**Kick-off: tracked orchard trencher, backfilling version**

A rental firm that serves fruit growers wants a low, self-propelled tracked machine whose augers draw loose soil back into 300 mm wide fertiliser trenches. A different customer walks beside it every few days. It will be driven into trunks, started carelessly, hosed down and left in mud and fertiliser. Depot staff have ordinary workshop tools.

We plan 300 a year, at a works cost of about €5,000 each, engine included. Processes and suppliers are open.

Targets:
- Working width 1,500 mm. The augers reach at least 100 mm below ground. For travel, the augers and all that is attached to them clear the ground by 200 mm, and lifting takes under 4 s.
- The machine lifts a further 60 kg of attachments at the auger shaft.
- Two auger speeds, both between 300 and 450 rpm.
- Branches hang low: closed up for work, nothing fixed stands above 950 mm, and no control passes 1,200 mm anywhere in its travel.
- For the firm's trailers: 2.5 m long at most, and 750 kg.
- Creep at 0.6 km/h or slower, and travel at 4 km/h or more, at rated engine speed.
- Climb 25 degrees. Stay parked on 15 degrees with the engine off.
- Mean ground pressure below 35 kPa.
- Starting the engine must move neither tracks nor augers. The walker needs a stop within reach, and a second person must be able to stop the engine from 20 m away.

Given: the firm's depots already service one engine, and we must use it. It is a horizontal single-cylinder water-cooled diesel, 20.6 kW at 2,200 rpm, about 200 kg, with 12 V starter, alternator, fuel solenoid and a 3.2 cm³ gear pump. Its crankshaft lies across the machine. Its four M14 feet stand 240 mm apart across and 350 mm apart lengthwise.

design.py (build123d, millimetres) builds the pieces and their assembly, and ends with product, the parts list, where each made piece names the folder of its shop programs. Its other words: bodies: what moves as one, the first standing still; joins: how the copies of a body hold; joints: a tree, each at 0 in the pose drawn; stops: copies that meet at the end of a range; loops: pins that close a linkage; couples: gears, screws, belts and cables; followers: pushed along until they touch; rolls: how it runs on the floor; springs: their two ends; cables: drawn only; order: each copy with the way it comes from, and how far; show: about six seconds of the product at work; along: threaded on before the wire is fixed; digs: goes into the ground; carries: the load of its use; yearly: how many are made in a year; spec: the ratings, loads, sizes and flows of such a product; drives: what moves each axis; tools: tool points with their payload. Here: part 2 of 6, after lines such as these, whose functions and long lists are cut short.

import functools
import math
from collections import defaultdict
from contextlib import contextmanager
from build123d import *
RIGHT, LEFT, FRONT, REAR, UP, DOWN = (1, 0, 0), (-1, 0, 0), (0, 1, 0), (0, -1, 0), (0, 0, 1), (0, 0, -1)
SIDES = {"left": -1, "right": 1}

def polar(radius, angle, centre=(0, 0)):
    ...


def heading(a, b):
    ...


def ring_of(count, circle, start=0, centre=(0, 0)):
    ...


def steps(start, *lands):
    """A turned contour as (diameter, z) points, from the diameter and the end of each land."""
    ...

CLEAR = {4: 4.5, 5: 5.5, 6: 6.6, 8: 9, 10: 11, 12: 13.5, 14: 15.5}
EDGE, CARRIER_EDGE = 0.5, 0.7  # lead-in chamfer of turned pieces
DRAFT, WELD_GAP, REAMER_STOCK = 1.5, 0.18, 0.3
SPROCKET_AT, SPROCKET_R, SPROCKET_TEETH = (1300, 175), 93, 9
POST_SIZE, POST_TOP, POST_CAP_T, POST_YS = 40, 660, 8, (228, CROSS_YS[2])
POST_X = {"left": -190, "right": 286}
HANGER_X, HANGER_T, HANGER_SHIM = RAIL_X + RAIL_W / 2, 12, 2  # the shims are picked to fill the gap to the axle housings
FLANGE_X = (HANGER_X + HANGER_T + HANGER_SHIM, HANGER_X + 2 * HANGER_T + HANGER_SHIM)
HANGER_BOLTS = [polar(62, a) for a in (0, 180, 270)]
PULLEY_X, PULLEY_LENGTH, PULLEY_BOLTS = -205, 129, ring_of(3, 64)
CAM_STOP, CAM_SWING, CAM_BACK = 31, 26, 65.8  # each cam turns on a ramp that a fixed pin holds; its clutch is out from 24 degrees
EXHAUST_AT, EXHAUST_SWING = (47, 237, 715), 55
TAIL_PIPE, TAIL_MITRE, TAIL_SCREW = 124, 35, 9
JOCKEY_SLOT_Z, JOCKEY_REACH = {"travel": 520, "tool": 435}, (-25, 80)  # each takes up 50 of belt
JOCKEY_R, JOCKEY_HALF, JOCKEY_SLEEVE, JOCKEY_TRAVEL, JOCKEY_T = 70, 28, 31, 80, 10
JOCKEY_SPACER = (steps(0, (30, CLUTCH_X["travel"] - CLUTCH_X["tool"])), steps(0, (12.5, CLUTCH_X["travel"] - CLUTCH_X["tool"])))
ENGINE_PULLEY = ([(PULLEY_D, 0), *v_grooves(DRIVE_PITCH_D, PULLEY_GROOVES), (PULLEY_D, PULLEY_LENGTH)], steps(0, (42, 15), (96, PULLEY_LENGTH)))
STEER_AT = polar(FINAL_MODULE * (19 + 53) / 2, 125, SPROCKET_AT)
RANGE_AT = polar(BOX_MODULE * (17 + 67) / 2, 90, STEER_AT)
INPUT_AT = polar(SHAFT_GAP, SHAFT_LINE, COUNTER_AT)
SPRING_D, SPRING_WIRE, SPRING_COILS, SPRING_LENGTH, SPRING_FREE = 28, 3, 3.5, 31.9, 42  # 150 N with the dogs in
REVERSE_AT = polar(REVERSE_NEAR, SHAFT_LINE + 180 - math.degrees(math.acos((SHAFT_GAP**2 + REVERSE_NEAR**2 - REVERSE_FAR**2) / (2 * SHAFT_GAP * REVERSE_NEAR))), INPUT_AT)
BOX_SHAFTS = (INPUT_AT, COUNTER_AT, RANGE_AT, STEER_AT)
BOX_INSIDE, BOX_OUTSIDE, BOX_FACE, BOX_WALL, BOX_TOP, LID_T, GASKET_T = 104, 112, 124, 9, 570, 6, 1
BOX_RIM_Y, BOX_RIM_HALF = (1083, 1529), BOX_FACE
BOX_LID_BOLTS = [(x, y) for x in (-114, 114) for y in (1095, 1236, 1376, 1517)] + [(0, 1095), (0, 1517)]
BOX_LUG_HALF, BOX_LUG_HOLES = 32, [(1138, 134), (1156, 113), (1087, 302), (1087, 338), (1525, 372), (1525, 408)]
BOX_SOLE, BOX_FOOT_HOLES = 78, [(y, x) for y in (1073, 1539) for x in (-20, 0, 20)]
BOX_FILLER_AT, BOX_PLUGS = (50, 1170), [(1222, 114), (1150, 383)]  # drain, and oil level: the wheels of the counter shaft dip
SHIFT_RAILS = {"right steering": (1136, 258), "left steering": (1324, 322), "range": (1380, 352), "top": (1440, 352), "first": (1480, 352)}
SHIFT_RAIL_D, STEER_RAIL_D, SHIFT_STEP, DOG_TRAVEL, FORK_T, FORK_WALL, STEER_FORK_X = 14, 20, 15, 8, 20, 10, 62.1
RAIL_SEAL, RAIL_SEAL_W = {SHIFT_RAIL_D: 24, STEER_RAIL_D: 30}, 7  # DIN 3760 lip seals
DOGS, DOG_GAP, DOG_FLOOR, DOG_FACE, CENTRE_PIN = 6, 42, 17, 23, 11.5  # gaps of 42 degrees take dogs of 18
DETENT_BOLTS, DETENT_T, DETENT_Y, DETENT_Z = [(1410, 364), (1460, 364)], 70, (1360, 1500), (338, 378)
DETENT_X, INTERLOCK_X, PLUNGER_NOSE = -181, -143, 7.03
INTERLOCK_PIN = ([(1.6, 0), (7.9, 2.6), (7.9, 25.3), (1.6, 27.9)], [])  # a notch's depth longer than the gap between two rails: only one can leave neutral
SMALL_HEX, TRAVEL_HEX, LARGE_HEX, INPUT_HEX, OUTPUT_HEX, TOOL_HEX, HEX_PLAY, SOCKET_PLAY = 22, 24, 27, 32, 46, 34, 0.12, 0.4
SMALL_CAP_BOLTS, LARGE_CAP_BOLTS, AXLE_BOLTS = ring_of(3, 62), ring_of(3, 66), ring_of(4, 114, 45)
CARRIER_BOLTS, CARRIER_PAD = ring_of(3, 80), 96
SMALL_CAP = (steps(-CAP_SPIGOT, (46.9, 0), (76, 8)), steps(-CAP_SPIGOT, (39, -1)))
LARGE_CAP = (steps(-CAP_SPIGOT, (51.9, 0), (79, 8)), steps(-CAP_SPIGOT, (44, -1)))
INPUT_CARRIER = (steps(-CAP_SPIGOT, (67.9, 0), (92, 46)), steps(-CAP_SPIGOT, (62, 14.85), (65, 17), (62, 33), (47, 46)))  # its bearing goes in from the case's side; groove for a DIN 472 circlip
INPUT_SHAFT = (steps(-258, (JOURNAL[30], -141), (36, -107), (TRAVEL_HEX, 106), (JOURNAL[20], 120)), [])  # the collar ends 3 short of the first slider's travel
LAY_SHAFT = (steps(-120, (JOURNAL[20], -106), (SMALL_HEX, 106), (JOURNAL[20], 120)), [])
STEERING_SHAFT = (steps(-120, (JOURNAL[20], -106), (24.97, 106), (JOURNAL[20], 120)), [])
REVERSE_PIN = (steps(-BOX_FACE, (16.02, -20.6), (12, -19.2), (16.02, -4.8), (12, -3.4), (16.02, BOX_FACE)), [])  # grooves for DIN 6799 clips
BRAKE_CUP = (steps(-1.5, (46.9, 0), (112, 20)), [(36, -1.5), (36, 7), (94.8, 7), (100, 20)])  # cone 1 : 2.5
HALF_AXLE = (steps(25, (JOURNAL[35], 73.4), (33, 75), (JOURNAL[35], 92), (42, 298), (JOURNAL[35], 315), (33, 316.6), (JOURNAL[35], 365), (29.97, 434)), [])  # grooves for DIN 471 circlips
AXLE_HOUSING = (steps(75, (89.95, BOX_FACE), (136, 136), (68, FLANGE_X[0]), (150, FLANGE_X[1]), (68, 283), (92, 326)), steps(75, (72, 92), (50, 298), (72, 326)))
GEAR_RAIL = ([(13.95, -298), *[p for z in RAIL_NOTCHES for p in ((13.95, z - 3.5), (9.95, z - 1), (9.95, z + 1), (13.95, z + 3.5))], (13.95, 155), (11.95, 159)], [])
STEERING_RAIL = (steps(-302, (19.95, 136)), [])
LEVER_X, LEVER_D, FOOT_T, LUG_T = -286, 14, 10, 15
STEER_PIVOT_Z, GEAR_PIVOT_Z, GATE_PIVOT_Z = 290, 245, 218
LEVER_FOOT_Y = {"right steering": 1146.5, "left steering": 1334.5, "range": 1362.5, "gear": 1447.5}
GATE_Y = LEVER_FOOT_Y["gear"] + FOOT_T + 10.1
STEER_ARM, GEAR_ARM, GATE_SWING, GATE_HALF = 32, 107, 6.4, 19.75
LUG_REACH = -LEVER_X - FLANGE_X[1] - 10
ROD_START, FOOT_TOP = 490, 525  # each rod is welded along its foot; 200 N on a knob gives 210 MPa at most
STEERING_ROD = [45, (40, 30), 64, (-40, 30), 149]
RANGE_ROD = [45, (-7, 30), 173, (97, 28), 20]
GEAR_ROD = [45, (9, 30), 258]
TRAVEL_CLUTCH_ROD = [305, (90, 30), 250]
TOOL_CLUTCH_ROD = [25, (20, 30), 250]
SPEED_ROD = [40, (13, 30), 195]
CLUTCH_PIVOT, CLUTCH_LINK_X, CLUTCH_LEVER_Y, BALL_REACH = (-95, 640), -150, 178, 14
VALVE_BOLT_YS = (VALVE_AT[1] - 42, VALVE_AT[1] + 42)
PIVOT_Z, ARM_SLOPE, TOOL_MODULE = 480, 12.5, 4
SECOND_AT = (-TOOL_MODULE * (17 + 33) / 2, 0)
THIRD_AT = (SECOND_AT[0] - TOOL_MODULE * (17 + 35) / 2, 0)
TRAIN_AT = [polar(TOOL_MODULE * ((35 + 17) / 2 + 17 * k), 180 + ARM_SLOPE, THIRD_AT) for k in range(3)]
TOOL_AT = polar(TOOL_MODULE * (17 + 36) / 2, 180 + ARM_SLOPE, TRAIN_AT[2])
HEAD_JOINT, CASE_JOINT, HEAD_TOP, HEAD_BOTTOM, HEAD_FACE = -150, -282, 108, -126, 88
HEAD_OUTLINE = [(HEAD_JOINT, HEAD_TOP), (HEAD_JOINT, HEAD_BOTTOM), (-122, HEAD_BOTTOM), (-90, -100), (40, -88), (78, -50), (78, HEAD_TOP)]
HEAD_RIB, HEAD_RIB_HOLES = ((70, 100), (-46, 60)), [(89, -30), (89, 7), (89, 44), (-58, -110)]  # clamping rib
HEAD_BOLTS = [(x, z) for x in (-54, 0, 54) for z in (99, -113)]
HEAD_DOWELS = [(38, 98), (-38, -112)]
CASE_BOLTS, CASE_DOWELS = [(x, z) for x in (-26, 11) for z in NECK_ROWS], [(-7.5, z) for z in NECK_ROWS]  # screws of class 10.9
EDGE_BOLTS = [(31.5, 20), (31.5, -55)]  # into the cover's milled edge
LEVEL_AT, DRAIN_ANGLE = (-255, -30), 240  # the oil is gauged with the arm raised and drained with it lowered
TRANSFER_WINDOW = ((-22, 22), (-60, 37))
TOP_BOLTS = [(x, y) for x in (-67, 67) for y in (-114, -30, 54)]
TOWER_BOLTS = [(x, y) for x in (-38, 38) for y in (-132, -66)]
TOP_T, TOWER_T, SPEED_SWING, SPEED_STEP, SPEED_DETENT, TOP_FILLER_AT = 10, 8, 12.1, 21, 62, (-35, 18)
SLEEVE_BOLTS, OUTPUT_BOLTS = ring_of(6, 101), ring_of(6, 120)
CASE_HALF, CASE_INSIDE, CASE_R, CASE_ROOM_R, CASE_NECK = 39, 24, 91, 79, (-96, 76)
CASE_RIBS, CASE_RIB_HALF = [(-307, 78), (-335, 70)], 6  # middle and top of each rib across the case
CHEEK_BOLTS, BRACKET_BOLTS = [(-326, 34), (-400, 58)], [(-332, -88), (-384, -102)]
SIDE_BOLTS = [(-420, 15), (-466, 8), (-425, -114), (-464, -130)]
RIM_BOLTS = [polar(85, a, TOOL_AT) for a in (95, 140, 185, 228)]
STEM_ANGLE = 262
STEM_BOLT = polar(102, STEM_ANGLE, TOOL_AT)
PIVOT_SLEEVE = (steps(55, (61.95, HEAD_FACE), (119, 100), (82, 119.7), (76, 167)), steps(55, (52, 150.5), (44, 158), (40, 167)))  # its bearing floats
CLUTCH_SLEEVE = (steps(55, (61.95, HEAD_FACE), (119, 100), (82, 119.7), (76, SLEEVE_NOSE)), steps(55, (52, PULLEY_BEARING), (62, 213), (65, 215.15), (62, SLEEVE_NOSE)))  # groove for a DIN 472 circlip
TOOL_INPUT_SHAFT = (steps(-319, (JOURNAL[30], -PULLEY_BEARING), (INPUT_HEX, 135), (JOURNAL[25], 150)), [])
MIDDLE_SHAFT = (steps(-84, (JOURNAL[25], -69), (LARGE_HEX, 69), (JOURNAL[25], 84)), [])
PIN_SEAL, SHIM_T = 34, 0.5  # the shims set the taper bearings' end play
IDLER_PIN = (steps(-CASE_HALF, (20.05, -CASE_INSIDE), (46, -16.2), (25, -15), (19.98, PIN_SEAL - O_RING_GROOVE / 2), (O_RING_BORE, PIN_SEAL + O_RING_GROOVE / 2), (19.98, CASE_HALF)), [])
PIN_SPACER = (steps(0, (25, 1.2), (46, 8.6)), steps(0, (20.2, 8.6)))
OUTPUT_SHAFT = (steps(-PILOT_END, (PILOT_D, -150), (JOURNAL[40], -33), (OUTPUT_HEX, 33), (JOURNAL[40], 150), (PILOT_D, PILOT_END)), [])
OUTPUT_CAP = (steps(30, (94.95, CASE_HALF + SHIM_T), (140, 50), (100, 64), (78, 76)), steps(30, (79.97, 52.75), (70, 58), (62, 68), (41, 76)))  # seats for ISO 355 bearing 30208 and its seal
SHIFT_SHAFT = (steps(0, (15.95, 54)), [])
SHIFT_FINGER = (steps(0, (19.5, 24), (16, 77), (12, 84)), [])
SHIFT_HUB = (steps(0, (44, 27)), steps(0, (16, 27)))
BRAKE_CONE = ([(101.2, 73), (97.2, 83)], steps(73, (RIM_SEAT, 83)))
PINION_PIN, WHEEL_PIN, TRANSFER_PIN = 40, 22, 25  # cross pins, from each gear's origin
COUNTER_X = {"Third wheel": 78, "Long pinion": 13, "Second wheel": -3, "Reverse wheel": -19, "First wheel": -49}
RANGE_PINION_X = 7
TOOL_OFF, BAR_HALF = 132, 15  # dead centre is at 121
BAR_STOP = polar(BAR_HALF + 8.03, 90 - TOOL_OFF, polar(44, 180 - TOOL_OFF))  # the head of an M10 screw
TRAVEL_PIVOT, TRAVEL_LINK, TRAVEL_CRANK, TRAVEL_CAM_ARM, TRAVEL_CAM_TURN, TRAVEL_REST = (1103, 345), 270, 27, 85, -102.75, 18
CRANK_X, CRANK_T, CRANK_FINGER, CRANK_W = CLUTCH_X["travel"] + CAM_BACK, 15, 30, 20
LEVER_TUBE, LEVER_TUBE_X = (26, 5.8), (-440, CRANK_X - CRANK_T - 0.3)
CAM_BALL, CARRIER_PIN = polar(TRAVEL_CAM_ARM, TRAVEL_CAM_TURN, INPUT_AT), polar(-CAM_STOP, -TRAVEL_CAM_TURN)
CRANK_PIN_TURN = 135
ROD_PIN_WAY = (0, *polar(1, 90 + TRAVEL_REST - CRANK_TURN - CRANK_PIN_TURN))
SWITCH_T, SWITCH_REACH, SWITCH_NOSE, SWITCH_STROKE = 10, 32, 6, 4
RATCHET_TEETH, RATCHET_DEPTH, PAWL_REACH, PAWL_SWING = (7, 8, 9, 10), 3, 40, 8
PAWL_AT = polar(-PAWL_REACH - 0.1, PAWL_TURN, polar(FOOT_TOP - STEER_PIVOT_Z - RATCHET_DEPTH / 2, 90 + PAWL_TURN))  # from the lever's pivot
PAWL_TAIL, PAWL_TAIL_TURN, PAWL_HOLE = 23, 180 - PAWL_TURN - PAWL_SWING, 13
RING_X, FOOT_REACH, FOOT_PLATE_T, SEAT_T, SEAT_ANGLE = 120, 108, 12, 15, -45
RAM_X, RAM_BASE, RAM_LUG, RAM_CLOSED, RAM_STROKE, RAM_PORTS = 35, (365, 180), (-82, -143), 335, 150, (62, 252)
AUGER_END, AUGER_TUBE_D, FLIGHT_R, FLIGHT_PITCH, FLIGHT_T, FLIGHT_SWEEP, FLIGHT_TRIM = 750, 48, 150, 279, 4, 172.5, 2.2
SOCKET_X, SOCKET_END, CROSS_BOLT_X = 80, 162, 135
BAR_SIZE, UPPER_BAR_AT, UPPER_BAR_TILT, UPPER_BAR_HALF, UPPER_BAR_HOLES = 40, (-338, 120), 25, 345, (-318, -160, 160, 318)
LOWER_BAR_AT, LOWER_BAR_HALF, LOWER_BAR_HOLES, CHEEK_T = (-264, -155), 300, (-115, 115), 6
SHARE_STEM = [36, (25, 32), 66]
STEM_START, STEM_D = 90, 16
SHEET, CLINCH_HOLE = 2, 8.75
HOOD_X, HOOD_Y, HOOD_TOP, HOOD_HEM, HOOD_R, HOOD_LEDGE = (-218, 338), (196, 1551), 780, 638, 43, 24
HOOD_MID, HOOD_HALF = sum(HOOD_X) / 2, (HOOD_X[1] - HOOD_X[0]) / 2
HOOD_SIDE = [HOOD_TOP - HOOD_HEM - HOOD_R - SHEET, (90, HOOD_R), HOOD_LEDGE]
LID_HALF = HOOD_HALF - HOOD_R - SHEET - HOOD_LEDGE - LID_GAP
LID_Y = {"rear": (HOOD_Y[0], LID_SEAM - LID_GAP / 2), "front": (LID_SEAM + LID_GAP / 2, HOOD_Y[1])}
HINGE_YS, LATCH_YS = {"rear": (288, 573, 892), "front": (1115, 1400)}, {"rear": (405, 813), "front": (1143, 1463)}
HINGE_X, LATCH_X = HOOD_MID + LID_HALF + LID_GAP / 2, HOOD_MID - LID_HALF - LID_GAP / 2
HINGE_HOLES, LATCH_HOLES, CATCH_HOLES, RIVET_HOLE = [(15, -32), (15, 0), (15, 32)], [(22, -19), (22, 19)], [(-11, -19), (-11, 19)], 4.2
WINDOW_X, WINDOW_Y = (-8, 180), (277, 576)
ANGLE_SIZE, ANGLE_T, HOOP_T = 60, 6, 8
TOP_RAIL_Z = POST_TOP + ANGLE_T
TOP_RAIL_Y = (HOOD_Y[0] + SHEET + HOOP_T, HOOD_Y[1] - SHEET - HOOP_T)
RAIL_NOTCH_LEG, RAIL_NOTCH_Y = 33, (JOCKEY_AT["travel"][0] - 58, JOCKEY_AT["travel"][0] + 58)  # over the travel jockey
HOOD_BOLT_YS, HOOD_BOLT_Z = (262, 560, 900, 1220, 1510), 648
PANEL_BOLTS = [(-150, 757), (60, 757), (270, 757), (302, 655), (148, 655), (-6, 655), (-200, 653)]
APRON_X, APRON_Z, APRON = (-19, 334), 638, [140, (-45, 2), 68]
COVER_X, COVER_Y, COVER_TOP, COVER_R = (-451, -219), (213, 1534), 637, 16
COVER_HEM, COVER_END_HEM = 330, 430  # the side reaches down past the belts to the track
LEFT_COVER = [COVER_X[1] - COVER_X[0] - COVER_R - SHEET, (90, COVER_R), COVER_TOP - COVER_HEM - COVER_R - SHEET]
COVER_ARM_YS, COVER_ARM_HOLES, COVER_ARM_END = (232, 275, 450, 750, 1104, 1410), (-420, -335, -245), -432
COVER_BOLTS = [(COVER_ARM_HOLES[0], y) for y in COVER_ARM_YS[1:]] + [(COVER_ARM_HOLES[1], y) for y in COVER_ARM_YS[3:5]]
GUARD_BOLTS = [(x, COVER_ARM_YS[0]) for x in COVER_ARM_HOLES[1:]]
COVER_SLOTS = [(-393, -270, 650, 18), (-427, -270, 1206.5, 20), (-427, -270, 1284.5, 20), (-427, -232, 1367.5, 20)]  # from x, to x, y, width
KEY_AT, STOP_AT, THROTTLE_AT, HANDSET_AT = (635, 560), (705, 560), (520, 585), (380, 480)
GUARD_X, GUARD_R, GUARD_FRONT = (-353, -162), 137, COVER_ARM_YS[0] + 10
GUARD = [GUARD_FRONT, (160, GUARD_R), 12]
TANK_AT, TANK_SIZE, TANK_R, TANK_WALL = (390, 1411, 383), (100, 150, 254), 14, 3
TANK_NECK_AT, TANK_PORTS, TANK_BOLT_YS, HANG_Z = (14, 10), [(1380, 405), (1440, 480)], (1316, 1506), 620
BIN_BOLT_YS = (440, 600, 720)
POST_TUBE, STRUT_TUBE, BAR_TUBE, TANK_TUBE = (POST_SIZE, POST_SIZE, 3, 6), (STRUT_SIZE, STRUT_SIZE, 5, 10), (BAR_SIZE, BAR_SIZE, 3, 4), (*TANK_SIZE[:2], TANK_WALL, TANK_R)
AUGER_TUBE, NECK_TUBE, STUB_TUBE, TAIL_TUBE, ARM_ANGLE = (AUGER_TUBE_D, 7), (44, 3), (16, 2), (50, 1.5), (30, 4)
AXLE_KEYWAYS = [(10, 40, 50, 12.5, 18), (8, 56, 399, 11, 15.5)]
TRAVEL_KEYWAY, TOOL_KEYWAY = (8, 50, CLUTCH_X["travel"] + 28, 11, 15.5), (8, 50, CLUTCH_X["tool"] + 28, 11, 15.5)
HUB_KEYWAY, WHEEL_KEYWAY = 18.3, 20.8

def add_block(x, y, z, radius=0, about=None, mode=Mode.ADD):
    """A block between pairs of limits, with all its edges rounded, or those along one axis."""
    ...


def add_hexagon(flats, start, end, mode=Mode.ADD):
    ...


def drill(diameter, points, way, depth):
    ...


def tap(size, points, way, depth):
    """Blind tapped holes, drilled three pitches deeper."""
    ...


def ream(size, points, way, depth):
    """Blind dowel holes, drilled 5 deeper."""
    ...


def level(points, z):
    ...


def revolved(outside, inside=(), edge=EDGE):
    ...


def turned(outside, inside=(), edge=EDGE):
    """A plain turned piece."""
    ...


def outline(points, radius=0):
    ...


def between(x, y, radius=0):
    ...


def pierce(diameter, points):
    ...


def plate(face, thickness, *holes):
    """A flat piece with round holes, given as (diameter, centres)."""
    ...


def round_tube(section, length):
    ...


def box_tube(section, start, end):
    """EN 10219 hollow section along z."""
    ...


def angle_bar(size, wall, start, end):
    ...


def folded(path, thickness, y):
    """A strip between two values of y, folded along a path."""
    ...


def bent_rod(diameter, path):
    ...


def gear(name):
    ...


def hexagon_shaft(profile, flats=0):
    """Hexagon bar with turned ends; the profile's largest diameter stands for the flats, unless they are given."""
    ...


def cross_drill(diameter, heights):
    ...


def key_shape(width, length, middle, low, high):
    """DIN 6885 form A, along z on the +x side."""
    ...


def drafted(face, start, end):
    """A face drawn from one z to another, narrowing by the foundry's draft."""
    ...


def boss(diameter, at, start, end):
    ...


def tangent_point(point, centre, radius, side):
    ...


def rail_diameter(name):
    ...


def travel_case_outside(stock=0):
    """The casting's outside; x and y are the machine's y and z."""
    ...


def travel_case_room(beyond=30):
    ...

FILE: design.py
def make_travel_case():
    with BuildPart() as case:
        add(travel_case_outside())
        add(travel_case_room(), mode=Mode.SUBTRACT)
        split(bisect_by=Plane((0, BOX_TOP, 0), z_dir=REAR))
        for diameter, centres in ((47, BOX_SHAFTS), (90, [SPROCKET_AT]), (16, [REVERSE_AT]), *[(rail_diameter(name), [at]) for name, at in SHIFT_RAILS.items()]):
            drill(diameter, level(centres, BOX_FACE), DOWN, 2 * BOX_FACE)
        for side in SIDES.values():
            face, way, wall = side * BOX_FACE, (0, 0, -side), BOX_FACE - BOX_INSIDE
            drill(6, [(y + u, z + v, face) for y, z in BOX_SHAFTS[:3] for u, v in (CARRIER_BOLTS if side < 0 and (y, z) == INPUT_AT else SMALL_CAP_BOLTS)], way, wall)
            drill(CLEAR[6], [(STEER_AT[0] + u, STEER_AT[1] + v, face) for u, v in SMALL_CAP_BOLTS], way, wall)
            drill(10, [(SPROCKET_AT[0] + u, SPROCKET_AT[1] + v, face) for u, v in AXLE_BOLTS], way, wall)
            for name, at in SHIFT_RAILS.items():
                drill(RAIL_SEAL[rail_diameter(name)], [(*at, face)], way, RAIL_SEAL_W)
        drill(8, level(DETENT_BOLTS, -BOX_FACE), UP, wall)
        drill(CLEAR[8], level(BOX_LUG_HOLES, BOX_LUG_HALF), DOWN, 2 * BOX_LUG_HALF)
        drill(CLEAR[8], [(y, 0, x) for y, x in BOX_FOOT_HOLES], FRONT, BOX_TOP)
        drill(16, level(BOX_PLUGS, BOX_FACE), DOWN, wall)
        drill(68, [(*INPUT_AT, -BOX_FACE)], UP, 4)  # seat of the input carrier
        tap(8, [(y, BOX_TOP, x) for x, y in BOX_LID_BOLTS], REAR, 15)
    return case.part


def make_travel_lid():
    return plate(between((-BOX_RIM_HALF, BOX_RIM_HALF), BOX_RIM_Y, 8), LID_T, (CLEAR[8], BOX_LID_BOLTS), (16, [BOX_FILLER_AT]))


def make_travel_gasket():
    frame = between((-BOX_RIM_HALF, BOX_RIM_HALF), BOX_RIM_Y, 8) - between((-BOX_INSIDE, BOX_INSIDE), (1107, 1505), 8)
    return plate(frame, GASKET_T, (CLEAR[8], BOX_LID_BOLTS))


def make_axle_housing():
    with BuildPart() as housing:
        add(revolved(*AXLE_HOUSING))
        drill(CLEAR[10], level(AXLE_BOLTS, BOX_FACE), UP, 12)
        drill(CLEAR[12], level(ring_of(4, 124), FLANGE_X[0]), UP, HANGER_T)
    return housing.part


def make_half_axle():
    with BuildPart() as axle:
        add(revolved(*HALF_AXLE, CARRIER_EDGE))
        add([key_shape(*slot) for slot in AXLE_KEYWAYS], mode=Mode.SUBTRACT)
        tap(12, [(0, 0, 434)], DOWN, 26)
    return axle.part


def make_small_cap():
    with BuildPart() as cap:
        add(revolved(*SMALL_CAP))
        drill(CLEAR[6], level(SMALL_CAP_BOLTS, 0), UP, 8)
    return cap.part


def make_input_carrier():
    with BuildPart() as carrier:
        add(revolved(*INPUT_CARRIER, CARRIER_EDGE))
        drill(CLEAR[6], level(CARRIER_BOLTS, 0), UP, 46)
        drill(6, [(*CARRIER_PIN, 33)], UP, 13)
    return carrier.part


def make_brake_cup():
    with BuildPart() as cup:
        add(revolved(*BRAKE_CUP))
        drill(6, level(SMALL_CAP_BOLTS, 0), UP, 7)
    return cup.part


def make_travel_input_shaft():
    end = INPUT_SHAFT[0][0][1]
    with BuildPart() as shaft:
        add(hexagon_shaft(INPUT_SHAFT, TRAVEL_HEX))
        add(key_shape(*TRAVEL_KEYWAY), mode=Mode.SUBTRACT)
        tap(8, [(0, 0, end)], UP, 18)
    return shaft.part


def make_counter_shaft():
    with BuildPart() as shaft:
        add(hexagon_shaft(LAY_SHAFT))
        cross_drill(6, [COUNTER_X["Long pinion"] + PINION_PIN, COUNTER_X["First wheel"] + WHEEL_PIN])
    return shaft.part


def make_range_shaft():
    with BuildPart() as shaft:
        add(hexagon_shaft(LAY_SHAFT))
        cross_drill(6, [RANGE_PINION_X - PINION_PIN])
    return shaft.part


def make_steering_shaft():
    with BuildPart() as shaft:
        add(revolved(*STEERING_SHAFT))
        cross_drill(5, [CENTRE_PIN])
    return shaft.part


def make_reverse_pin():
    return turned(*REVERSE_PIN, edge=0.3)


def make_top_cluster():
    return gear("Top cluster")


def make_first_slider():
    return gear("First slider")


def make_third_wheel():
    return gear("Third wheel")


def pinned_gear(name, height):
    with BuildPart() as wheel:
        add(gear(name))
        cross_drill(6, [height])
    return wheel.part


def make_long_pinion():
    return pinned_gear("Long pinion", PINION_PIN)


def make_second_wheel():
    return gear("Second wheel")


def make_first_wheel():
    return pinned_gear("First wheel", WHEEL_PIN)


def make_range_cluster():
    return gear("Range cluster")


def make_range_wheel():
    return gear("Range wheel")


def make_reverse_idler():
    return gear("Reverse idler")


def cut_dogs(start, turn):
    for k in range(DOGS):
        gap = outline([(0, 0), *[polar(30, turn + 360 * k / DOGS + side * DOG_GAP / 2) for side in SIDES.values()]])
        add(Solid.extrude(gap.translate((0, 0, start)), (0, 0, DOG_FACE - DOG_FLOOR)), mode=Mode.SUBTRACT, clean=False)


def make_centre_wheel():
    with BuildPart() as wheel:
        add(gear("Centre wheel"))
        drill(CLEAR[8], level(ring_of(4, 110, 45), DOG_FACE), DOWN, 2 * DOG_FACE)
        cross_drill(5, [CENTRE_PIN])
        for start in (DOG_FLOOR, -DOG_FACE):
            cut_dogs(start, 0)
    return wheel.part


def make_steering_pinion():
    with BuildPart() as pinion:
        add(gear("Steering pinion"))
        cut_dogs(DOG_FLOOR, 180 / DOGS)
    return pinion.part


def make_brake_cone():
    return turned(*BRAKE_CONE)


def make_final_wheel():
    with BuildPart() as wheel:
        add(gear("Final wheel"))
        add_block((0, WHEEL_KEYWAY), (-5, 5), (0, 50), mode=Mode.SUBTRACT)  # DIN 6885 keyway
        drill(8, [(30, 0, 37)], LEFT, 10)
    return wheel.part


FORKS = {"right steering": (STEER_AT, 90, FORK_T), "left steering": (STEER_AT, 90, FORK_T), "range": (RANGE_AT, 75, FORK_T), "top": (INPUT_AT, 60, FORK_T), "first": (INPUT_AT, 75, 15)}  # shaft, way of the pin or set screw, thickness


def fork(name):
    """Its origin is the rail."""
    (shaft, screw, thickness), rail = FORKS[name], SHIFT_RAILS[name]
    reach, bore = math.dist(rail, shaft), rail_diameter(name)
    with BuildPart() as piece:
        with BuildSketch(Plane.XY.rotated((0, 0, heading(rail, shaft)))):
            Circle(bore / 2 + FORK_WALL)
            add(between((0, reach), (-bore / 2 - 3, bore / 2 + 3)))
            with Locations((reach, 0)):
                Circle(29)
                Circle(18.3, mode=Mode.SUBTRACT)
            add([between((reach, reach + 40), (-18.3, 18.3)), between((reach + 8, reach + 40), (-40, 40))], mode=Mode.SUBTRACT)
            pierce(bore, [(0, 0)])
        extrude(amount=thickness)
        if "steering" in name:
            drill(6, [(0, bore / 2 + FORK_WALL, thickness / 2)], REAR, bore + 2 * FORK_WALL)
        else:
            drill(8, [(0, 0, thickness / 2)], (*polar(1, screw), 0), bore / 2 + FORK_WALL)
    return piece.part


def make_right_steering_fork():
    return fork("right steering")


def make_left_steering_fork():
    return fork("left steering")


def make_range_fork():
    return fork("range")


def make_top_fork():
    return fork("top")


def make_first_fork():
    return fork("first")


def shift_rail(profile, *fork_pin):
    with BuildPart() as rail:
        add(revolved(*profile))
        cross_drill(8, [LEVER_X])
        for z in fork_pin:
            drill(6, [(STEER_RAIL_D, 0, z)], LEFT, 2 * STEER_RAIL_D)
    return rail.part


def make_gear_rail():
    return shift_rail(GEAR_RAIL)


def make_interlock_pin():
    return turned(*INTERLOCK_PIN)


def make_left_steering_rail():
    return shift_rail(STEERING_RAIL, -STEER_FORK_X)


def make_right_steering_rail():
    return shift_rail(STEERING_RAIL, STEER_FORK_X)


def make_steering_spring():
    return turned(steps(0, (SPRING_D, SPRING_LENGTH)), steps(0, (SPRING_D - 2 * SPRING_WIRE, SPRING_LENGTH)), edge=0)


def make_detent_block():
    """Flat bar along z, which is the machine's y; x is the machine's -x."""
    rails = [SHIFT_RAILS[name] for name in ("range", "top", "first")]
    with BuildPart() as block:
        add_block((BOX_FACE, BOX_FACE + DETENT_T), DETENT_Z, DETENT_Y)
        drill(14.5, [(BOX_FACE, z, y) for y, z in rails], RIGHT, DETENT_T)
        drill(CLEAR[8], [(BOX_FACE, z, y) for y, z in DETENT_BOLTS], RIGHT, DETENT_T)
        drill(10, [(-DETENT_X, z, y) for y, z in rails], FRONT, 30)
        drill(8, [(-INTERLOCK_X, *rails[1][::-1])], UP, 70)
    return block.part


# Levers


def make_lever_plate():
    """Its origin is the axle."""
    face = outline([(-142, 134), (-142, 96), (-82, 0), (-50, -82), (60, -82), (190, 20), (190, 90), (64, 134)], 6)
    return plate(face, 10, (96, [(0, 0)]), (CLEAR[12], HANGER_BOLTS), (10, [(GATE_Y - SPROCKET_AT[0], GATE_PIVOT_Z - SPROCKET_AT[1])]))


def make_lever_lug():
    return plate(between((-13, LUG_REACH), (-13, 13), 2), LUG_T, (10, [(0, 0)]))


def make_pawl_bracket():
    """Its origin is the steering lever's pivot."""
    head = [polar(22, angle, PAWL_AT) for angle in (85, 180)]
    return plate(outline([(LUG_REACH, -13), (LUG_REACH, 50), *head, (-13, 30), (-13, -13)], 2), LUG_T, (10, [(0, 0), PAWL_AT]))


def make_parking_pawl():
    tip = 0.1 - RATCHET_DEPTH / 2
    with BuildPart() as pawl:
        with BuildSketch():
            Circle(12)
            Polygon((0, -5), (20, 4), (PAWL_REACH, 4), (PAWL_REACH, tip), (PAWL_REACH + 9, tip + 9), (PAWL_REACH + 9, 13), (0, 10), align=None)
            Rectangle(PAWL_TAIL, 14, rotation=PAWL_TAIL_TURN, align=(Align.MIN, Align.CENTER))
            pierce(12, [(0, 0)])
        extrude(amount=FOOT_T)
        tap(6, [(*polar(PAWL_TAIL, PAWL_TAIL_TURN), FOOT_T / 2)], (*polar(-1, PAWL_TAIL_TURN), 0), 10)
    return pawl.part


def lever_foot(pivot_z, arm, teeth=()):
    """The wings beside the slot bar the gear lever's gate except in neutral."""
    bottom, wing, top = min(arm, 0) - 16, abs(arm), FOOT_TOP - pivot_z
    ratchet = [polar(top - depth, 90 + angle) for angle in teeth for depth in (RATCHET_DEPTH, 0)]
    head = [(-LEVER_D / 2, top - 5), *ratchet, polar(top - 6, 92 + teeth[-1]), (-28, top - 45)] if teeth else [(-LEVER_D / 2, top), (-27, top)]
    face = outline([(13, bottom), (18, wing + 8), (-LEVER_D / 2, wing + 45), *head, (-34, wing + 40), (-18, wing - 14), (-13, bottom)])
    with BuildPart() as foot:
        with BuildSketch():
            add(face.fillet_2d(4, [corner for corner in face.vertices() if not teeth or corner.Y < top - 20]))
            pierce(12, [(0, 0)])
            with Locations((0, arm + math.copysign(1.5, arm))):
                SlotOverall(16, 8.3, rotation=90, mode=Mode.SUBTRACT)
        extrude(amount=FOOT_T)
    return foot.part


def make_left_steering_foot():
    return lever_foot(STEER_PIVOT_Z, STEER_ARM, RATCHET_TEETH)


def make_right_steering_foot():
    return lever_foot(STEER_PIVOT_Z, -STEER_ARM, RATCHET_TEETH)


def make_gear_foot():
    return lever_foot(GEAR_PIVOT_Z, GEAR_ARM)


def make_gate_block():
    with BuildPart() as block:
        add_block((-10, 10), (-15, 40), (-GATE_HALF, GATE_HALF))
        drill(12, [(0, 0, GATE_HALF)], DOWN, 2 * GATE_HALF)
        drill(10, [(-10, GEAR_PIVOT_Z - GATE_PIVOT_Z, 0)], RIGHT, 20)
    return block.part


def make_steering_rod():
    return bent_rod(LEVER_D, STEERING_ROD)


def make_range_rod():
    return bent_rod(LEVER_D, RANGE_ROD)


def make_gear_rod():
    return bent_rod(LEVER_D, GEAR_ROD)


def make_travel_clutch_rod():
    with BuildPart() as rod:
        add(bent_rod(LEVER_D, TRAVEL_CLUTCH_ROD))
        drill(5, [Vector(CRANK_T / 2, 0, 0) - Vector(ROD_PIN_WAY) * 10], ROD_PIN_WAY, 20)
    return rod.part


def make_clutch_crank():
    """One arm takes the link; the other is its stop."""
    with BuildPart() as crank:
        with BuildSketch():
            Circle(18)
            with Locations((TRAVEL_CRANK / 2, 0)):
                SlotCenterToCenter(TRAVEL_CRANK, CRANK_W)
            with Locations((0, CRANK_FINGER / 2)):
                SlotCenterToCenter(CRANK_FINGER, CRANK_W, rotation=90)
            pierce(LEVER_D + 0.1, [(0, 0)])
            pierce(10, [(TRAVEL_CRANK, 0)])
        extrude(amount=CRANK_T)
        drill(5, [(*polar(20, CRANK_PIN_TURN), CRANK_T / 2)], (*polar(-1, CRANK_PIN_TURN), 0), 40)
    return crank.part


def make_lever_tube():
    return round_tube(LEVER_TUBE, LEVER_TUBE_X[1] - LEVER_TUBE_X[0])


def make_tube_bracket():
    return plate(between((-55, 20), (-35, 25), 6), 10, (LEVER_TUBE[0] + 0.3, [(0, 0)]))


def make_clutch_anchor():
    """Holds the pin of the tool clutch's ramp; its origin is the shaft."""
    with BuildPart() as anchor:
        with BuildSketch():
            Circle(40)
            add(between((0, FOOT_REACH), (-25, 25)))
            pierce(50, [(0, 0)])
            pierce(6, [polar(CAM_STOP, 180 - SEAT_ANGLE)])
        extrude(amount=10)
    return anchor.part


def make_switch_tab():
    return plate(between((-12, SWITCH_REACH), (-13, 13), 2), SWITCH_T, (12, [(0, 0)]))


def make_tool_clutch_rod():
    return bent_rod(LEVER_D, TOOL_CLUTCH_ROD)


def make_tool_clutch_bar():
    return plate(between((-105, 14), (-BAR_HALF, BAR_HALF), 4), FOOT_T, (12, [(0, 0)]), (10, [(CLUTCH_LINK_X - CLUTCH_PIVOT[0], 0)]))


def make_pivot_pad():
    return plate(between((-13, 72), (-15, 34), 3), FOOT_T, (10, [(0, 0), BAR_STOP]))


def make_speed_rod():
    return bent_rod(LEVER_D, SPEED_ROD)


def make_jockey_bracket():
    with BuildPart() as bracket:
        with BuildSketch():
            add(between(JOCKEY_REACH, (-JOCKEY_TRAVEL / 2 - 20, JOCKEY_TRAVEL / 2 + 20), 3))
            SlotCenterToCenter(JOCKEY_TRAVEL, CLEAR[12], rotation=90, mode=Mode.SUBTRACT)
        extrude(amount=JOCKEY_T)
    return bracket.part


def make_jockey_spacer():
    return turned(*JOCKEY_SPACER)


def make_engine_pulley():
    with BuildPart() as pulley:
        add(revolved(*ENGINE_PULLEY))
        drill(CLEAR[10], level(PULLEY_BOLTS, 0), UP, 15)
    return pulley.part


# Implement transmission and tool case


def implement_case_outside(stock=0):
    """Parted in the plane of the ram's lug; x and y are the machine's y and z."""
    profile = outline([(y - 6 * (y == HEAD_JOINT), z + 6 * (z == HEAD_TOP)) for y, z in HEAD_OUTLINE], 5)
    lug = outline([(-124, -95), (-124, -169), (-56, -169), (-30, -88)])
    lug = lug.fillet_2d(22, lug.vertices().group_by(Axis.Y)[0])
    with BuildPart(mode=Mode.PRIVATE) as body:
        for side in SIDES.values():
            add(drafted(profile, RAM_X, side * 78))
            add([drafted(face, RAM_X, RAM_X + side * 13) for face in (lug, between(*HEAD_RIB, 5))])
            add([boss(d - stock / 3, at, side * 78, side * (HEAD_FACE + stock)) for d, at in ((124, (0, 0)), (84, SECOND_AT))])
    return body.part


def implement_case_room(beyond=30):
    """Open to the rear and, between two ledges, to the top."""
    profile = outline([(HEAD_JOINT - beyond, 80), (HEAD_JOINT - beyond, -88), (-95, -88), (35, -77), (68, -45), (68, 80)], 8)
    hatch = between((-122, 40), (60, HEAD_TOP + beyond), 4)
    with BuildPart(mode=Mode.PRIVATE) as room:
        for side in SIDES.values():
            add(drafted(profile, RAM_X, side * 70))
            add(drafted(hatch, RAM_X, side * 56))
    return room.part


def make_implement_case():
    with BuildPart() as case:
        add(implement_case_outside())
        add(implement_case_room(), mode=Mode.SUBTRACT)
        split(bisect_by=Plane((0, HEAD_TOP, 0), z_dir=REAR))
        split(bisect_by=Plane((HEAD_JOINT, 0, 0), z_dir=RIGHT))
        drill(62, [(0, 0, HEAD_FACE)], DOWN, 2 * HEAD_FACE)
        drill(52, [(*SECOND_AT, HEAD_FACE)], DOWN, 2 * HEAD_FACE)
        drill(25, [(*RAM_LUG, RAM_X + 13)], DOWN, 26)
        drill(CLEAR[8], level(HEAD_RIB_HOLES, RAM_X + 13), DOWN, 26)
        for side in SIDES.values():
            drill(8, level(SLEEVE_BOLTS, side * HEAD_FACE), (0, 0, -side), 18)
            drill(6, [(SECOND_AT[0] + u, v, side * HEAD_FACE) for u, v in LARGE_CAP_BOLTS], (0, 0, -side), 18)
        tap(10, [(HEAD_JOINT, z, x) for x, z in HEAD_BOLTS], RIGHT, 17)
        ream(8, [(HEAD_JOINT, z, x) for x, z in HEAD_DOWELS], RIGHT, 10)
        tap(8, [(y, HEAD_TOP, x) for x, y in TOP_BOLTS], REAR, 17)
    return case.part


def transfer_case_outside(stock=0):
    """Drawn along y from its flange; in the machine's axes."""
    front, back = HEAD_JOINT + stock, CASE_JOINT - stock
    flange = HEAD_JOINT - 12
    profile = outline([(front, HEAD_TOP + 0.4), (flange, HEAD_TOP), (flange, 86), (-271, 84), (CASE_JOINT, 73), *[(back, 73 - stock)] * bool(stock), (back, -97), (flange, -100), (flange, HEAD_BOTTOM), (front, HEAD_BOTTOM - 0.4)])
    profile = profile.fillet_2d(20, [v for v in profile.vertices() if abs(v.Y - 84) < 0.1])
    with BuildPart(mode=Mode.PRIVATE) as body:
        with BuildSketch(Plane.YZ):
            add(profile)
        extrude(amount=HEAD_FACE + 3 * stock, both=True)
        for x in (-80, -27, 27, 80):
            foot = Wire.make_polygon([(x - 5, flange, 80), (x + 5, flange, 80), (x + 5, flange, HEAD_TOP), (x - 5, flange, HEAD_TOP)])
            tip = Wire.make_polygon([(x - 3, -235, 80), (x + 3, -235, 80), (x + 3, -235, 83), (x - 3, -235, 83)])
            add(Solid.make_loft([foot, tip], ruled=True))
    return body.part


def transfer_case_room(stock=0):
    lean = stock * math.tan(math.radians(DRAFT))
    mouth = between((-74 - lean, 74 + lean), (-90 - lean, 79 + lean), 14 + lean)
    room = drafted(mouth, -HEAD_JOINT - stock, -CASE_JOINT - 12)
    return Plane.XZ * room.fillet(3, room.edges().group_by(Axis.Z)[-1])


def make_transfer_case():
    with BuildPart() as case:
        add(transfer_case_outside())
        add(transfer_case_room(), mode=Mode.SUBTRACT)
        add_block(TRANSFER_WINDOW[0], (CASE_JOINT, CASE_JOINT + 13), TRANSFER_WINDOW[1], 6, Axis.Y, Mode.SUBTRACT)
        drill(52, [(HEAD_FACE, *THIRD_AT)], LEFT, 2 * HEAD_FACE)
        for side in SIDES.values():
            drill(6, [(side * HEAD_FACE, THIRD_AT[0] + u, v) for u, v in LARGE_CAP_BOLTS], (-side, 0, 0), 20)
        drill(CLEAR[10], [(x, HEAD_JOINT, z) for x, z in HEAD_BOLTS], REAR, 12)
        drill(8, [(x, HEAD_JOINT, z) for x, z in HEAD_DOWELS], REAR, 12)
        for diameter, points in ((CLEAR[12], CASE_BOLTS), (10, CASE_DOWELS), (CLEAR[8], EDGE_BOLTS)):
            drill(diameter, [(x, CASE_JOINT, z) for x, z in points], FRONT, 13)
        drill(16, [(HEAD_FACE, *LEVEL_AT)], LEFT, 20)
    return case.part


def tool_case_face(stock=0):
    low, high = [(CASE_JOINT, z) for z in CASE_NECK]
    top, bottom = tangent_point(high, TOOL_AT, CASE_R, 1), tangent_point(low, TOOL_AT, CASE_R, -1)
    if stock:
        low, high = [polar(stock, heading(a, b), b) for a, b in ((bottom, low), (top, high))]
    return Face(Wire([Edge.make_line(low, high), Edge.make_line(high, top), Edge.make_three_point_arc(top, polar(CASE_R, 180, TOOL_AT), bottom), Edge.make_line(bottom, low)]))


def tool_case_lugs():
    """The lug for the cheeks' rear bolt, and the ribs ahead of it."""
    return [Pos(*CHEEK_BOLTS[1]) * between((-19, 19), (-50, 19), 18), *[Pos(*top) * between((-CASE_RIB_HALF, CASE_RIB_HALF), (-24, 0), 5) for top in CASE_RIBS]]


def tool_case_room(depth=-2 * CASE_INSIDE - 3):
    rim = CASE_INSIDE + 3
    channel = Pos(*TOOL_AT) * Rot(0, 0, ARM_SLOPE) * between((0, 330), (-43, 43))
    well = Solid.make_cone(CASE_ROOM_R, CASE_ROOM_R - 1.4, abs(depth), Plane((*TOOL_AT, rim), x_dir=RIGHT, z_dir=(0, 0, depth)))
    return drafted(channel, rim, rim + depth) + well


def tool_case_casting(stock=0):
    """A tub, open to the right; x and y are the machine's y and z."""
    rim, floor = CASE_INSIDE + 3, -CASE_HALF - 3
    with BuildPart(mode=Mode.PRIVATE) as tub:
        add(drafted(tool_case_face(5), rim, floor))
        add([drafted(lug, rim, floor) for lug in tool_case_lugs()])
        add(drafted(Pos(*TOOL_AT) * Rot(0, 0, STEM_ANGLE) * between((70, 118), (-18, 18), 5), rim, -18))
        add(tool_case_room(), mode=Mode.SUBTRACT)
        if not stock:
            add_block((-700, CASE_JOINT), (-300, 200), (-CASE_HALF, CASE_INSIDE), mode=Mode.INTERSECT)
    return tub.part


def make_tool_case():
    with BuildPart() as case:
        add(tool_case_casting())
        drill(95, [(*TOOL_AT, -CASE_HALF)], UP, CASE_HALF)
        drill(20, level(TRAIN_AT, -CASE_HALF), UP, CASE_HALF)
        drill(8, [(TOOL_AT[0] + u, TOOL_AT[1] + v, -CASE_HALF) for u, v in OUTPUT_BOLTS], UP, CASE_HALF)
        drill(CLEAR[10], level(CHEEK_BOLTS + BRACKET_BOLTS, -CASE_HALF), UP, 2 * CASE_HALF)
        tap(12, [(CASE_JOINT, z, x) for x, z in CASE_BOLTS], LEFT, 22)
        ream(10, [(CASE_JOINT, z, x) for x, z in CASE_DOWELS], LEFT, 12)
        drill(12, [(*polar(CASE_ROOM_R - 3, DRAIN_ANGLE, TOOL_AT), 0)], (*polar(1, DRAIN_ANGLE), 0), 20)
        tap(8, level(SIDE_BOLTS, CASE_INSIDE), DOWN, 18)
        tap(6, level(RIM_BOLTS, CASE_INSIDE), DOWN, 13)
        drill(16.25, [(*polar(STEM_START - 1, STEM_ANGLE, TOOL_AT), 0)], (*polar(1, STEM_ANGLE), 0), 40)
        drill(CLEAR[6], [(*STEM_BOLT, CASE_INSIDE)], DOWN, 50)
    return case.part


def make_tool_case_cover(stock=0):
    with BuildPart() as cover:
        with BuildSketch():
            add(tool_case_face(stock))
            add(tool_case_lugs())
            for diameter, centres in ((95, [TOOL_AT]), (20, TRAIN_AT), (CLEAR[10], CHEEK_BOLTS + BRACKET_BOLTS), (CLEAR[8], SIDE_BOLTS), (CLEAR[6], RIM_BOLTS)):
                pierce(diameter, centres)
            pierce(8, [(TOOL_AT[0] + u, TOOL_AT[1] + v) for u, v in OUTPUT_BOLTS])
        extrude(amount=CASE_HALF - CASE_INSIDE)
        tap(8, [(CASE_JOINT, z, x - CASE_INSIDE) for x, z in EDGE_BOLTS], LEFT, 15)
    return cover.part


def make_top_cover():
    face = between((-78, 78), (HEAD_JOINT + 2, 72), 10)
    return plate(face, TOP_T, (CLEAR[8], TOP_BOLTS), (8, TOWER_BOLTS), (16.5, [(0, SECOND_AT[0])]), (16, [TOP_FILLER_AT]), (10, [(0, SECOND_AT[0] + SPEED_DETENT)]))


def make_top_gasket():
    return plate(between((-78, 78), (HEAD_JOINT + 2, 72), 10) - between((-56, 56), (-122, 40), 5), GASKET_T, (CLEAR[8], TOP_BOLTS))


def make_shift_tower():
    return plate(between((-52, 52), (-146, -52), 10), TOWER_T, (CLEAR[8], TOWER_BOLTS), (16, [(0, SECOND_AT[0])]))


def make_shift_arm():
    reach = -SECOND_AT[0]
    face = outline([(-16, -16), (SPEED_DETENT, -26), (reach + 14, -13), (reach + 14, 13), (SPEED_DETENT, 26), (-16, 16)], 8)
    return plate(face, 8, (16.2, [(0, 0)]), (12.2, [(reach, 0)]), (5, [polar(SPEED_DETENT, k * SPEED_SWING) for k in (-1, 0, 1)]))


def make_shift_shaft():
    with BuildPart() as shaft:
        add(revolved(*SHIFT_SHAFT))
        cross_drill(6, [40])
    return shaft.part


def make_shift_finger():
    return turned(*SHIFT_FINGER)


def make_shift_hub():
    with BuildPart() as hub:
        add(revolved(*SHIFT_HUB))
        cross_drill(6, [13.3])
        drill(LEVER_D + 0.2, [(0, 0, 13.3)], RIGHT, 22)
    return hub.part


def flanged_sleeve(profile):
    with BuildPart() as sleeve:
        add(revolved(*profile, CARRIER_EDGE))
        drill(CLEAR[8], level(SLEEVE_BOLTS, HEAD_FACE), UP, 12)
    return sleeve.part


def make_pivot_sleeve():
    return flanged_sleeve(PIVOT_SLEEVE)


def make_clutch_sleeve():
    return flanged_sleeve(CLUTCH_SLEEVE)


def make_large_cap():
    with BuildPart() as cap:
        add(revolved(*LARGE_CAP))
        drill(CLEAR[6], level(LARGE_CAP_BOLTS, 0), UP, 8)
    return cap.part


def make_output_cap():
    with BuildPart() as cap:
        add(revolved(*OUTPUT_CAP))
        drill(CLEAR[8], level(OUTPUT_BOLTS, CASE_HALF), UP, 11)
    return cap.part


def make_cap_shim():
    return plate(Face(Wire.make_circle(70)), SHIM_T, (95.5, [(0, 0)]), (CLEAR[8], OUTPUT_BOLTS))


def make_tool_input_shaft():
    end = TOOL_INPUT_SHAFT[0][0][1]
    with BuildPart() as shaft:
        add(hexagon_shaft(TOOL_INPUT_SHAFT))
        add(key_shape(*TOOL_KEYWAY), mode=Mode.SUBTRACT)
        tap(8, [(0, 0, end)], UP, 18)
    return shaft.part


def make_middle_shaft():
    with BuildPart() as shaft:
        add(hexagon_shaft(MIDDLE_SHAFT))
        cross_drill(6, [TRANSFER_PIN])
    return shaft.part

def make_output_shaft():
    with BuildPart() as shaft:
        add(hexagon_shaft(OUTPUT_SHAFT))
        for side in SIDES.values():
            with BuildSketch(Plane.XY.offset(side * SOCKET_X)):
                Circle(25)
                RegularPolygon(TOOL_HEX / 2, 6, major_radius=False, mode=Mode.SUBTRACT)
            extrude(amount=side * 70, mode=Mode.SUBTRACT)
        cross_drill(CLEAR[10], [-CROSS_BOLT_X, CROSS_BOLT_X])
    return shaft.part


def make_idler_pin():
    return turned(*IDLER_PIN)


def make_pin_spacer():
    return turned(*PIN_SPACER)


def make_speed_cluster():
    return gear("Speed cluster")


def make_slow_wheel():
    return gear("Slow wheel")


def make_fast_wheel():
    return gear("Fast wheel")


def make_middle_pinion():
    return pinned_gear("Middle pinion", TRANSFER_PIN)


def make_transfer_wheel():
    return pinned_gear("Transfer wheel", TRANSFER_PIN)


def make_idler_gear():
    return gear("Idler gear")


def make_output_gear():
    return gear("Output gear")


# Augers, crossbars and share


def make_auger_socket():
    with BuildPart() as socket:
        add_hexagon(OUTPUT_HEX, SOCKET_X, SOCKET_END)
        add_hexagon(TOOL_HEX + SOCKET_PLAY, SOCKET_X, SOCKET_END, Mode.SUBTRACT)
        cross_drill(CLEAR[10], [CROSS_BOLT_X])
    return socket.part


def make_auger_tube():
    return round_tube(AUGER_TUBE, AUGER_END - SOCKET_END)


def helicoid(hand, radii, angles, offset):
    """A face that runs at an offset from the flight's middle."""
    rise = FLIGHT_PITCH / 2 / math.pi

    def point(radius, angle):
        slant = math.hypot(radius, rise)
        x, y = polar(-offset * rise / slant, angle + 90, polar(radius, angle))
        return Vector(x, hand * y, rise * math.radians(angle) + offset * radius / slant)

    return Face.make_surface_from_array_of_points([[point(radii[0] + (radii[1] - radii[0]) * i / 12, angles[0] + (angles[1] - angles[0]) * k / 24) for i in range(13)] for k in range(25)], tol=0.005)


def flight(hand):
    """One pressed segment; four are welded end to end."""
    under = helicoid(hand, (18, FLIGHT_R + 6), (-10, FLIGHT_SWEEP + 10), -FLIGHT_T / 2)
    with BuildPart() as segment:
        with BuildSketch(Plane.XZ):
            add(between((AUGER_TUBE_D / 2 + 0.1, FLIGHT_R), (-FLIGHT_TRIM, FLIGHT_PITCH)))
        revolve(axis=Axis((0, 0, 0), (0, 0, hand)), revolution_arc=FLIGHT_SWEEP)
        add(Solid.thicken(under, math.copysign(FLIGHT_T, under.normal_at().Z)), mode=Mode.INTERSECT)
        gap = Solid.make_box(2 * FLIGHT_R, WELD_GAP, FLIGHT_PITCH, Plane((0, -WELD_GAP / 2, -20)))
        add([gap, gap.rotate(Axis.Z, hand * FLIGHT_SWEEP)], mode=Mode.SUBTRACT)
    return segment.part


def make_left_flight():
    return flight(1)


def make_right_flight():
    return flight(-1)


def crossbar(half, holes):
    with BuildPart() as bar:
        add(box_tube(BAR_TUBE, -half, half))
        cross_drill(13, holes)
    return bar.part


def make_upper_crossbar():
    return crossbar(UPPER_BAR_HALF, UPPER_BAR_HOLES)


def make_lower_crossbar():
    return crossbar(LOWER_BAR_HALF, LOWER_BAR_HOLES)


def make_upper_cheek():
    seat = polar(BAR_SIZE / 2, UPPER_BAR_TILT - 90, UPPER_BAR_AT)
    face = outline([polar(22, UPPER_BAR_TILT, seat), polar(-26, UPPER_BAR_TILT, seat), (-414, 76), (-420, 46), (-335, 16), (-304, 20)], 4)
    return plate(face, CHEEK_T, (CLEAR[10], CHEEK_BOLTS))


def make_lower_cheek():
    y, z = LOWER_BAR_AT[0] - BAR_SIZE / 2, LOWER_BAR_AT[1]
    return plate(outline([(y, z + 24), (y, z - 24), (-402, -114), (-398, -86), (-314, -68)], 4), CHEEK_T, (CLEAR[10], BRACKET_BOLTS))


def make_share_stem():
    with BuildPart() as stem:
        add(bent_rod(STEM_D, SHARE_STEM))
        drill(CLEAR[6], [(12, 10, 0)], REAR, 20)
    return stem.part


def make_share():
    return plate(outline([(4, -17), (20, -22), (28, -43), (86, 0), (28, 43), (20, 22), (4, 17)], 6), 6)


# Hood frame, hood and covers


def top_rail(side, holes):
    """Runs along z, which is the machine's y; holes in the upright leg as (size, y, height)."""
    across = abs(POST_X[side] - HOOD_X[side == "right"]) - SHEET
    flip = (lambda u, v: (v, u)) if side == "right" else (lambda u, v: (u, v))
    with BuildPart() as rail:
        add(angle_bar(ANGLE_SIZE, ANGLE_T, *TOP_RAIL_Y))
        drill(CLEAR[8], [(*flip(across, 0), y) for y in POST_YS], (*flip(0, 1), 0), ANGLE_T)
        for size, y, z in holes + [(6, y, HOOD_BOLT_Z) for y in HOOD_BOLT_YS]:
            drill(size, [(*flip(0, TOP_RAIL_Z - z), y)], (*flip(1, 0), 0), ANGLE_T)
    return rail.part


def make_left_top_rail():
    with BuildPart() as rail:
        add(top_rail("left", [(CLEAR[8], y, HANG_Z) for y in VALVE_BOLT_YS]))
        add_block((0, ANGLE_T), (RAIL_NOTCH_LEG, ANGLE_SIZE + 20), RAIL_NOTCH_Y, 10, Axis.X, Mode.SUBTRACT)
    return rail.part


def make_right_top_rail():
    return top_rail("right", [(CLEAR[8], y, HANG_Z) for y in BIN_BOLT_YS + TANK_BOLT_YS])


def hood_section(bottom, inset=0):
    half = HOOD_HALF - SHEET - inset
    face = between((HOOD_MID - half, HOOD_MID + half), (bottom, HOOD_TOP - SHEET - inset))
    return face.fillet_2d(HOOD_R - inset, face.vertices().group_by(Axis.Y)[-1])


def make_end_hoop():
    return plate(hood_section(625) - hood_section(676, 32), HOOP_T, (8, PANEL_BOLTS), (CLEAR[10], [CLUTCH_PIVOT, (CLUTCH_PIVOT[0] + BAR_STOP[0], CLUTCH_PIVOT[1] + BAR_STOP[1])]))


def make_middle_hoop():
    return plate(hood_section(TOP_RAIL_Z) - hood_section(600, 32), 10)


def hood_side(side, rivets):
    """From the hem up and over; y is the machine's y, reversed on the left."""
    with BuildPart() as panel:
        add(folded(HOOD_SIDE, SHEET, sorted(side * y for y in HOOD_Y)))
        drill(CLEAR[6], [(HOOD_BOLT_Z - HOOD_HEM, side * y, 0) for y in HOOD_BOLT_YS], UP, SHEET)
        drill(RIVET_HOLE, [(HOOD_TOP - HOOD_HEM, side * y, HOOD_HALF - abs(x - HOOD_MID)) for x, y in rivets], LEFT, SHEET)
    return panel.part


def make_left_hood_side():
    return hood_side(-1, [(LATCH_X + u, y + v) for ys in LATCH_YS.values() for y in ys for u, v in CATCH_HOLES])


def make_right_hood_side():
    return hood_side(1, [(HINGE_X + u, y + v) for ys in HINGE_YS.values() for y in ys for u, v in HINGE_HOLES])


REAR_PANEL_PLACE = Location(Plane((0, HOOD_Y[0], HOOD_TOP - SHEET), x_dir=DOWN, z_dir=FRONT))


def make_rear_panel():
    """The hood's rear face, bent out below into the apron."""
    with BuildPart() as panel:
        with BuildSketch(Plane(REAR_PANEL_PLACE.inverse() * Location(Plane.XZ.offset(-HOOD_Y[0] - 10)))):
            add(hood_section(APRON_Z + 3))
            add(between(APRON_X, (500, APRON_Z + 10)))
            add(between((-122, APRON_X[0]), (600, 677), 4), mode=Mode.SUBTRACT)
            with Locations((106, EXHAUST_AT[2])):
                SlotOverall(100, 62, mode=Mode.SUBTRACT)
            pierce(CLEAR[8], PANEL_BOLTS)
        extrude(amount=100)
        add(folded(APRON, SHEET, (-400, 400)), mode=Mode.INTERSECT)
    return panel.part


def make_front_panel():
    return plate(hood_section(HOOD_HEM), SHEET, (CLEAR[8], PANEL_BOLTS))


def lid_rivets(name):
    return [(HINGE_X - u, y + v) for y in HINGE_YS[name] for u, v in HINGE_HOLES] + [(LATCH_X + u, y + v) for y in LATCH_YS[name] for u, v in LATCH_HOLES]


def make_rear_lid():
    face = between((HOOD_MID - LID_HALF, HOOD_MID + LID_HALF), LID_Y["rear"], 3) - between(WINDOW_X, WINDOW_Y, 12)
    return plate(face, SHEET, (RIVET_HOLE, lid_rivets("rear")))


def make_front_lid():
    return plate(between((HOOD_MID - LID_HALF, HOOD_MID + LID_HALF), LID_Y["front"], 3), SHEET, (RIVET_HOLE, lid_rivets("front")))


def make_left_cover():
    """From the hood outward and down; z points down."""
    edge, wall = COVER_X[1], COVER_X[1] - COVER_X[0]
    with BuildPart() as cover:
        add(folded(LEFT_COVER, SHEET, COVER_Y))
        with BuildSketch():
            for x0, x1, y, width in COVER_SLOTS:
                add(between((edge - x1, edge - x0), (y - width / 2, y + width / 2), 4))
            add(between((edge + 286, edge + 427), (1438, 1514), 6))  # gate of the gear lever
        extrude(amount=SHEET, mode=Mode.SUBTRACT)
        drill(CLEAR[6], [(edge - x, y, 0) for x, y in COVER_BOLTS + GUARD_BOLTS], UP, SHEET)
        drill(22.5, [(wall, y, COVER_TOP - z) for y, z in (KEY_AT, STOP_AT, THROTTLE_AT)], LEFT, SHEET)  # IEC 60947-5-1 panel holes
        pawl_z = STEER_PIVOT_Z + PAWL_AT[1] + PAWL_HOLE / 2 - 4.03  # each pawl's handle rests on the edge of its hole
        drill(PAWL_HOLE, [(wall, LEVER_FOOT_Y[name + " steering"] + FOOT_T / 2, COVER_TOP - pawl_z) for name in SIDES], LEFT, SHEET)
        y, z = TRAVEL_PIVOT
        add_block((wall - SHEET, wall), (y - 10, y + 10), (COVER_TOP - z - 10, COVER_TOP), 8, Axis.X, Mode.SUBTRACT)
    return cover.part


def make_cover_end():
    x, top = COVER_X[0] + SHEET, COVER_TOP - SHEET
    face = outline([(x, top), (x, COVER_END_HEM), (GUARD_X[0] - 4, COVER_END_HEM), (GUARD_X[0] - 4, top - 14), (COVER_X[1], top - 14), (COVER_X[1], top)])
    return plate(face.fillet_2d(COVER_R, [face.vertices().sort_by_distance((x, top, 0))[0]]), SHEET)


def make_cover_arm():
    with BuildPart() as arm:
        add(angle_bar(*ARM_ANGLE, COVER_ARM_END, HOOD_X[0] + SHEET))
        drill(CLEAR[6], [(15, 0, x) for x in COVER_ARM_HOLES], FRONT, 4)
    return arm.part


def make_pulley_guard():
    """From its front edge back and round the pulley; y is the machine's -x."""
    with BuildPart() as guard:
        add(folded(GUARD, SHEET, (-GUARD_X[1], -GUARD_X[0])))
        add_block((-10, GUARD_FRONT - 150), (0, 224), (-1, 3), 6, Axis.Z, Mode.SUBTRACT)
        drill(CLINCH_HOLE, [(GUARD_FRONT - y, -x, 0) for x, y in GUARD_BOLTS], UP, SHEET)
    return guard.part


def make_guard_side():
    """Shuts the guard's left side as far as the cover; its origin is the pulley's axis."""
    radius = GUARD_R + SHEET
    with BuildPart() as side:
        with BuildSketch():
            Circle(radius)
            add(between((0, GUARD_FRONT), (-radius, radius)))
        extrude(amount=SHEET)
    return side.part


def make_tail_pipe():
    with BuildPart() as pipe:
        add(round_tube(TAIL_TUBE, 2 * TAIL_PIPE))
        split(bisect_by=Plane((0, 0, TAIL_PIPE), z_dir=(math.tan(math.radians(TAIL_MITRE)), 0, -1)))
        drill(CLEAR[6], [(0, 0, TAIL_SCREW)], (*polar(1, 45), 0), TAIL_TUBE[0])
    return pipe.part


# Oil tank and battery box


def tank_section():
    return between((-TANK_SIZE[0] / 2, TANK_SIZE[0] / 2), (-TANK_SIZE[1] / 2, TANK_SIZE[1] / 2), TANK_R)


def make_tank_shell():
    with BuildPart() as shell:
        add(box_tube(TANK_TUBE, 0, TANK_SIZE[2]))
        drill(16.2, [(-TANK_SIZE[0] / 2, y - TANK_AT[1], z - TANK_AT[2]) for y, z in TANK_PORTS], RIGHT, TANK_WALL)
    return shell.part


def make_tank_floor():
    return plate(tank_section(), TANK_WALL)


def make_tank_top():
    return plate(tank_section(), TANK_WALL, (38, [TANK_NECK_AT]))


def make_filler_neck():
    return round_tube(NECK_TUBE, 18)


def make_tank_stub():
    return round_tube(STUB_TUBE, 35)
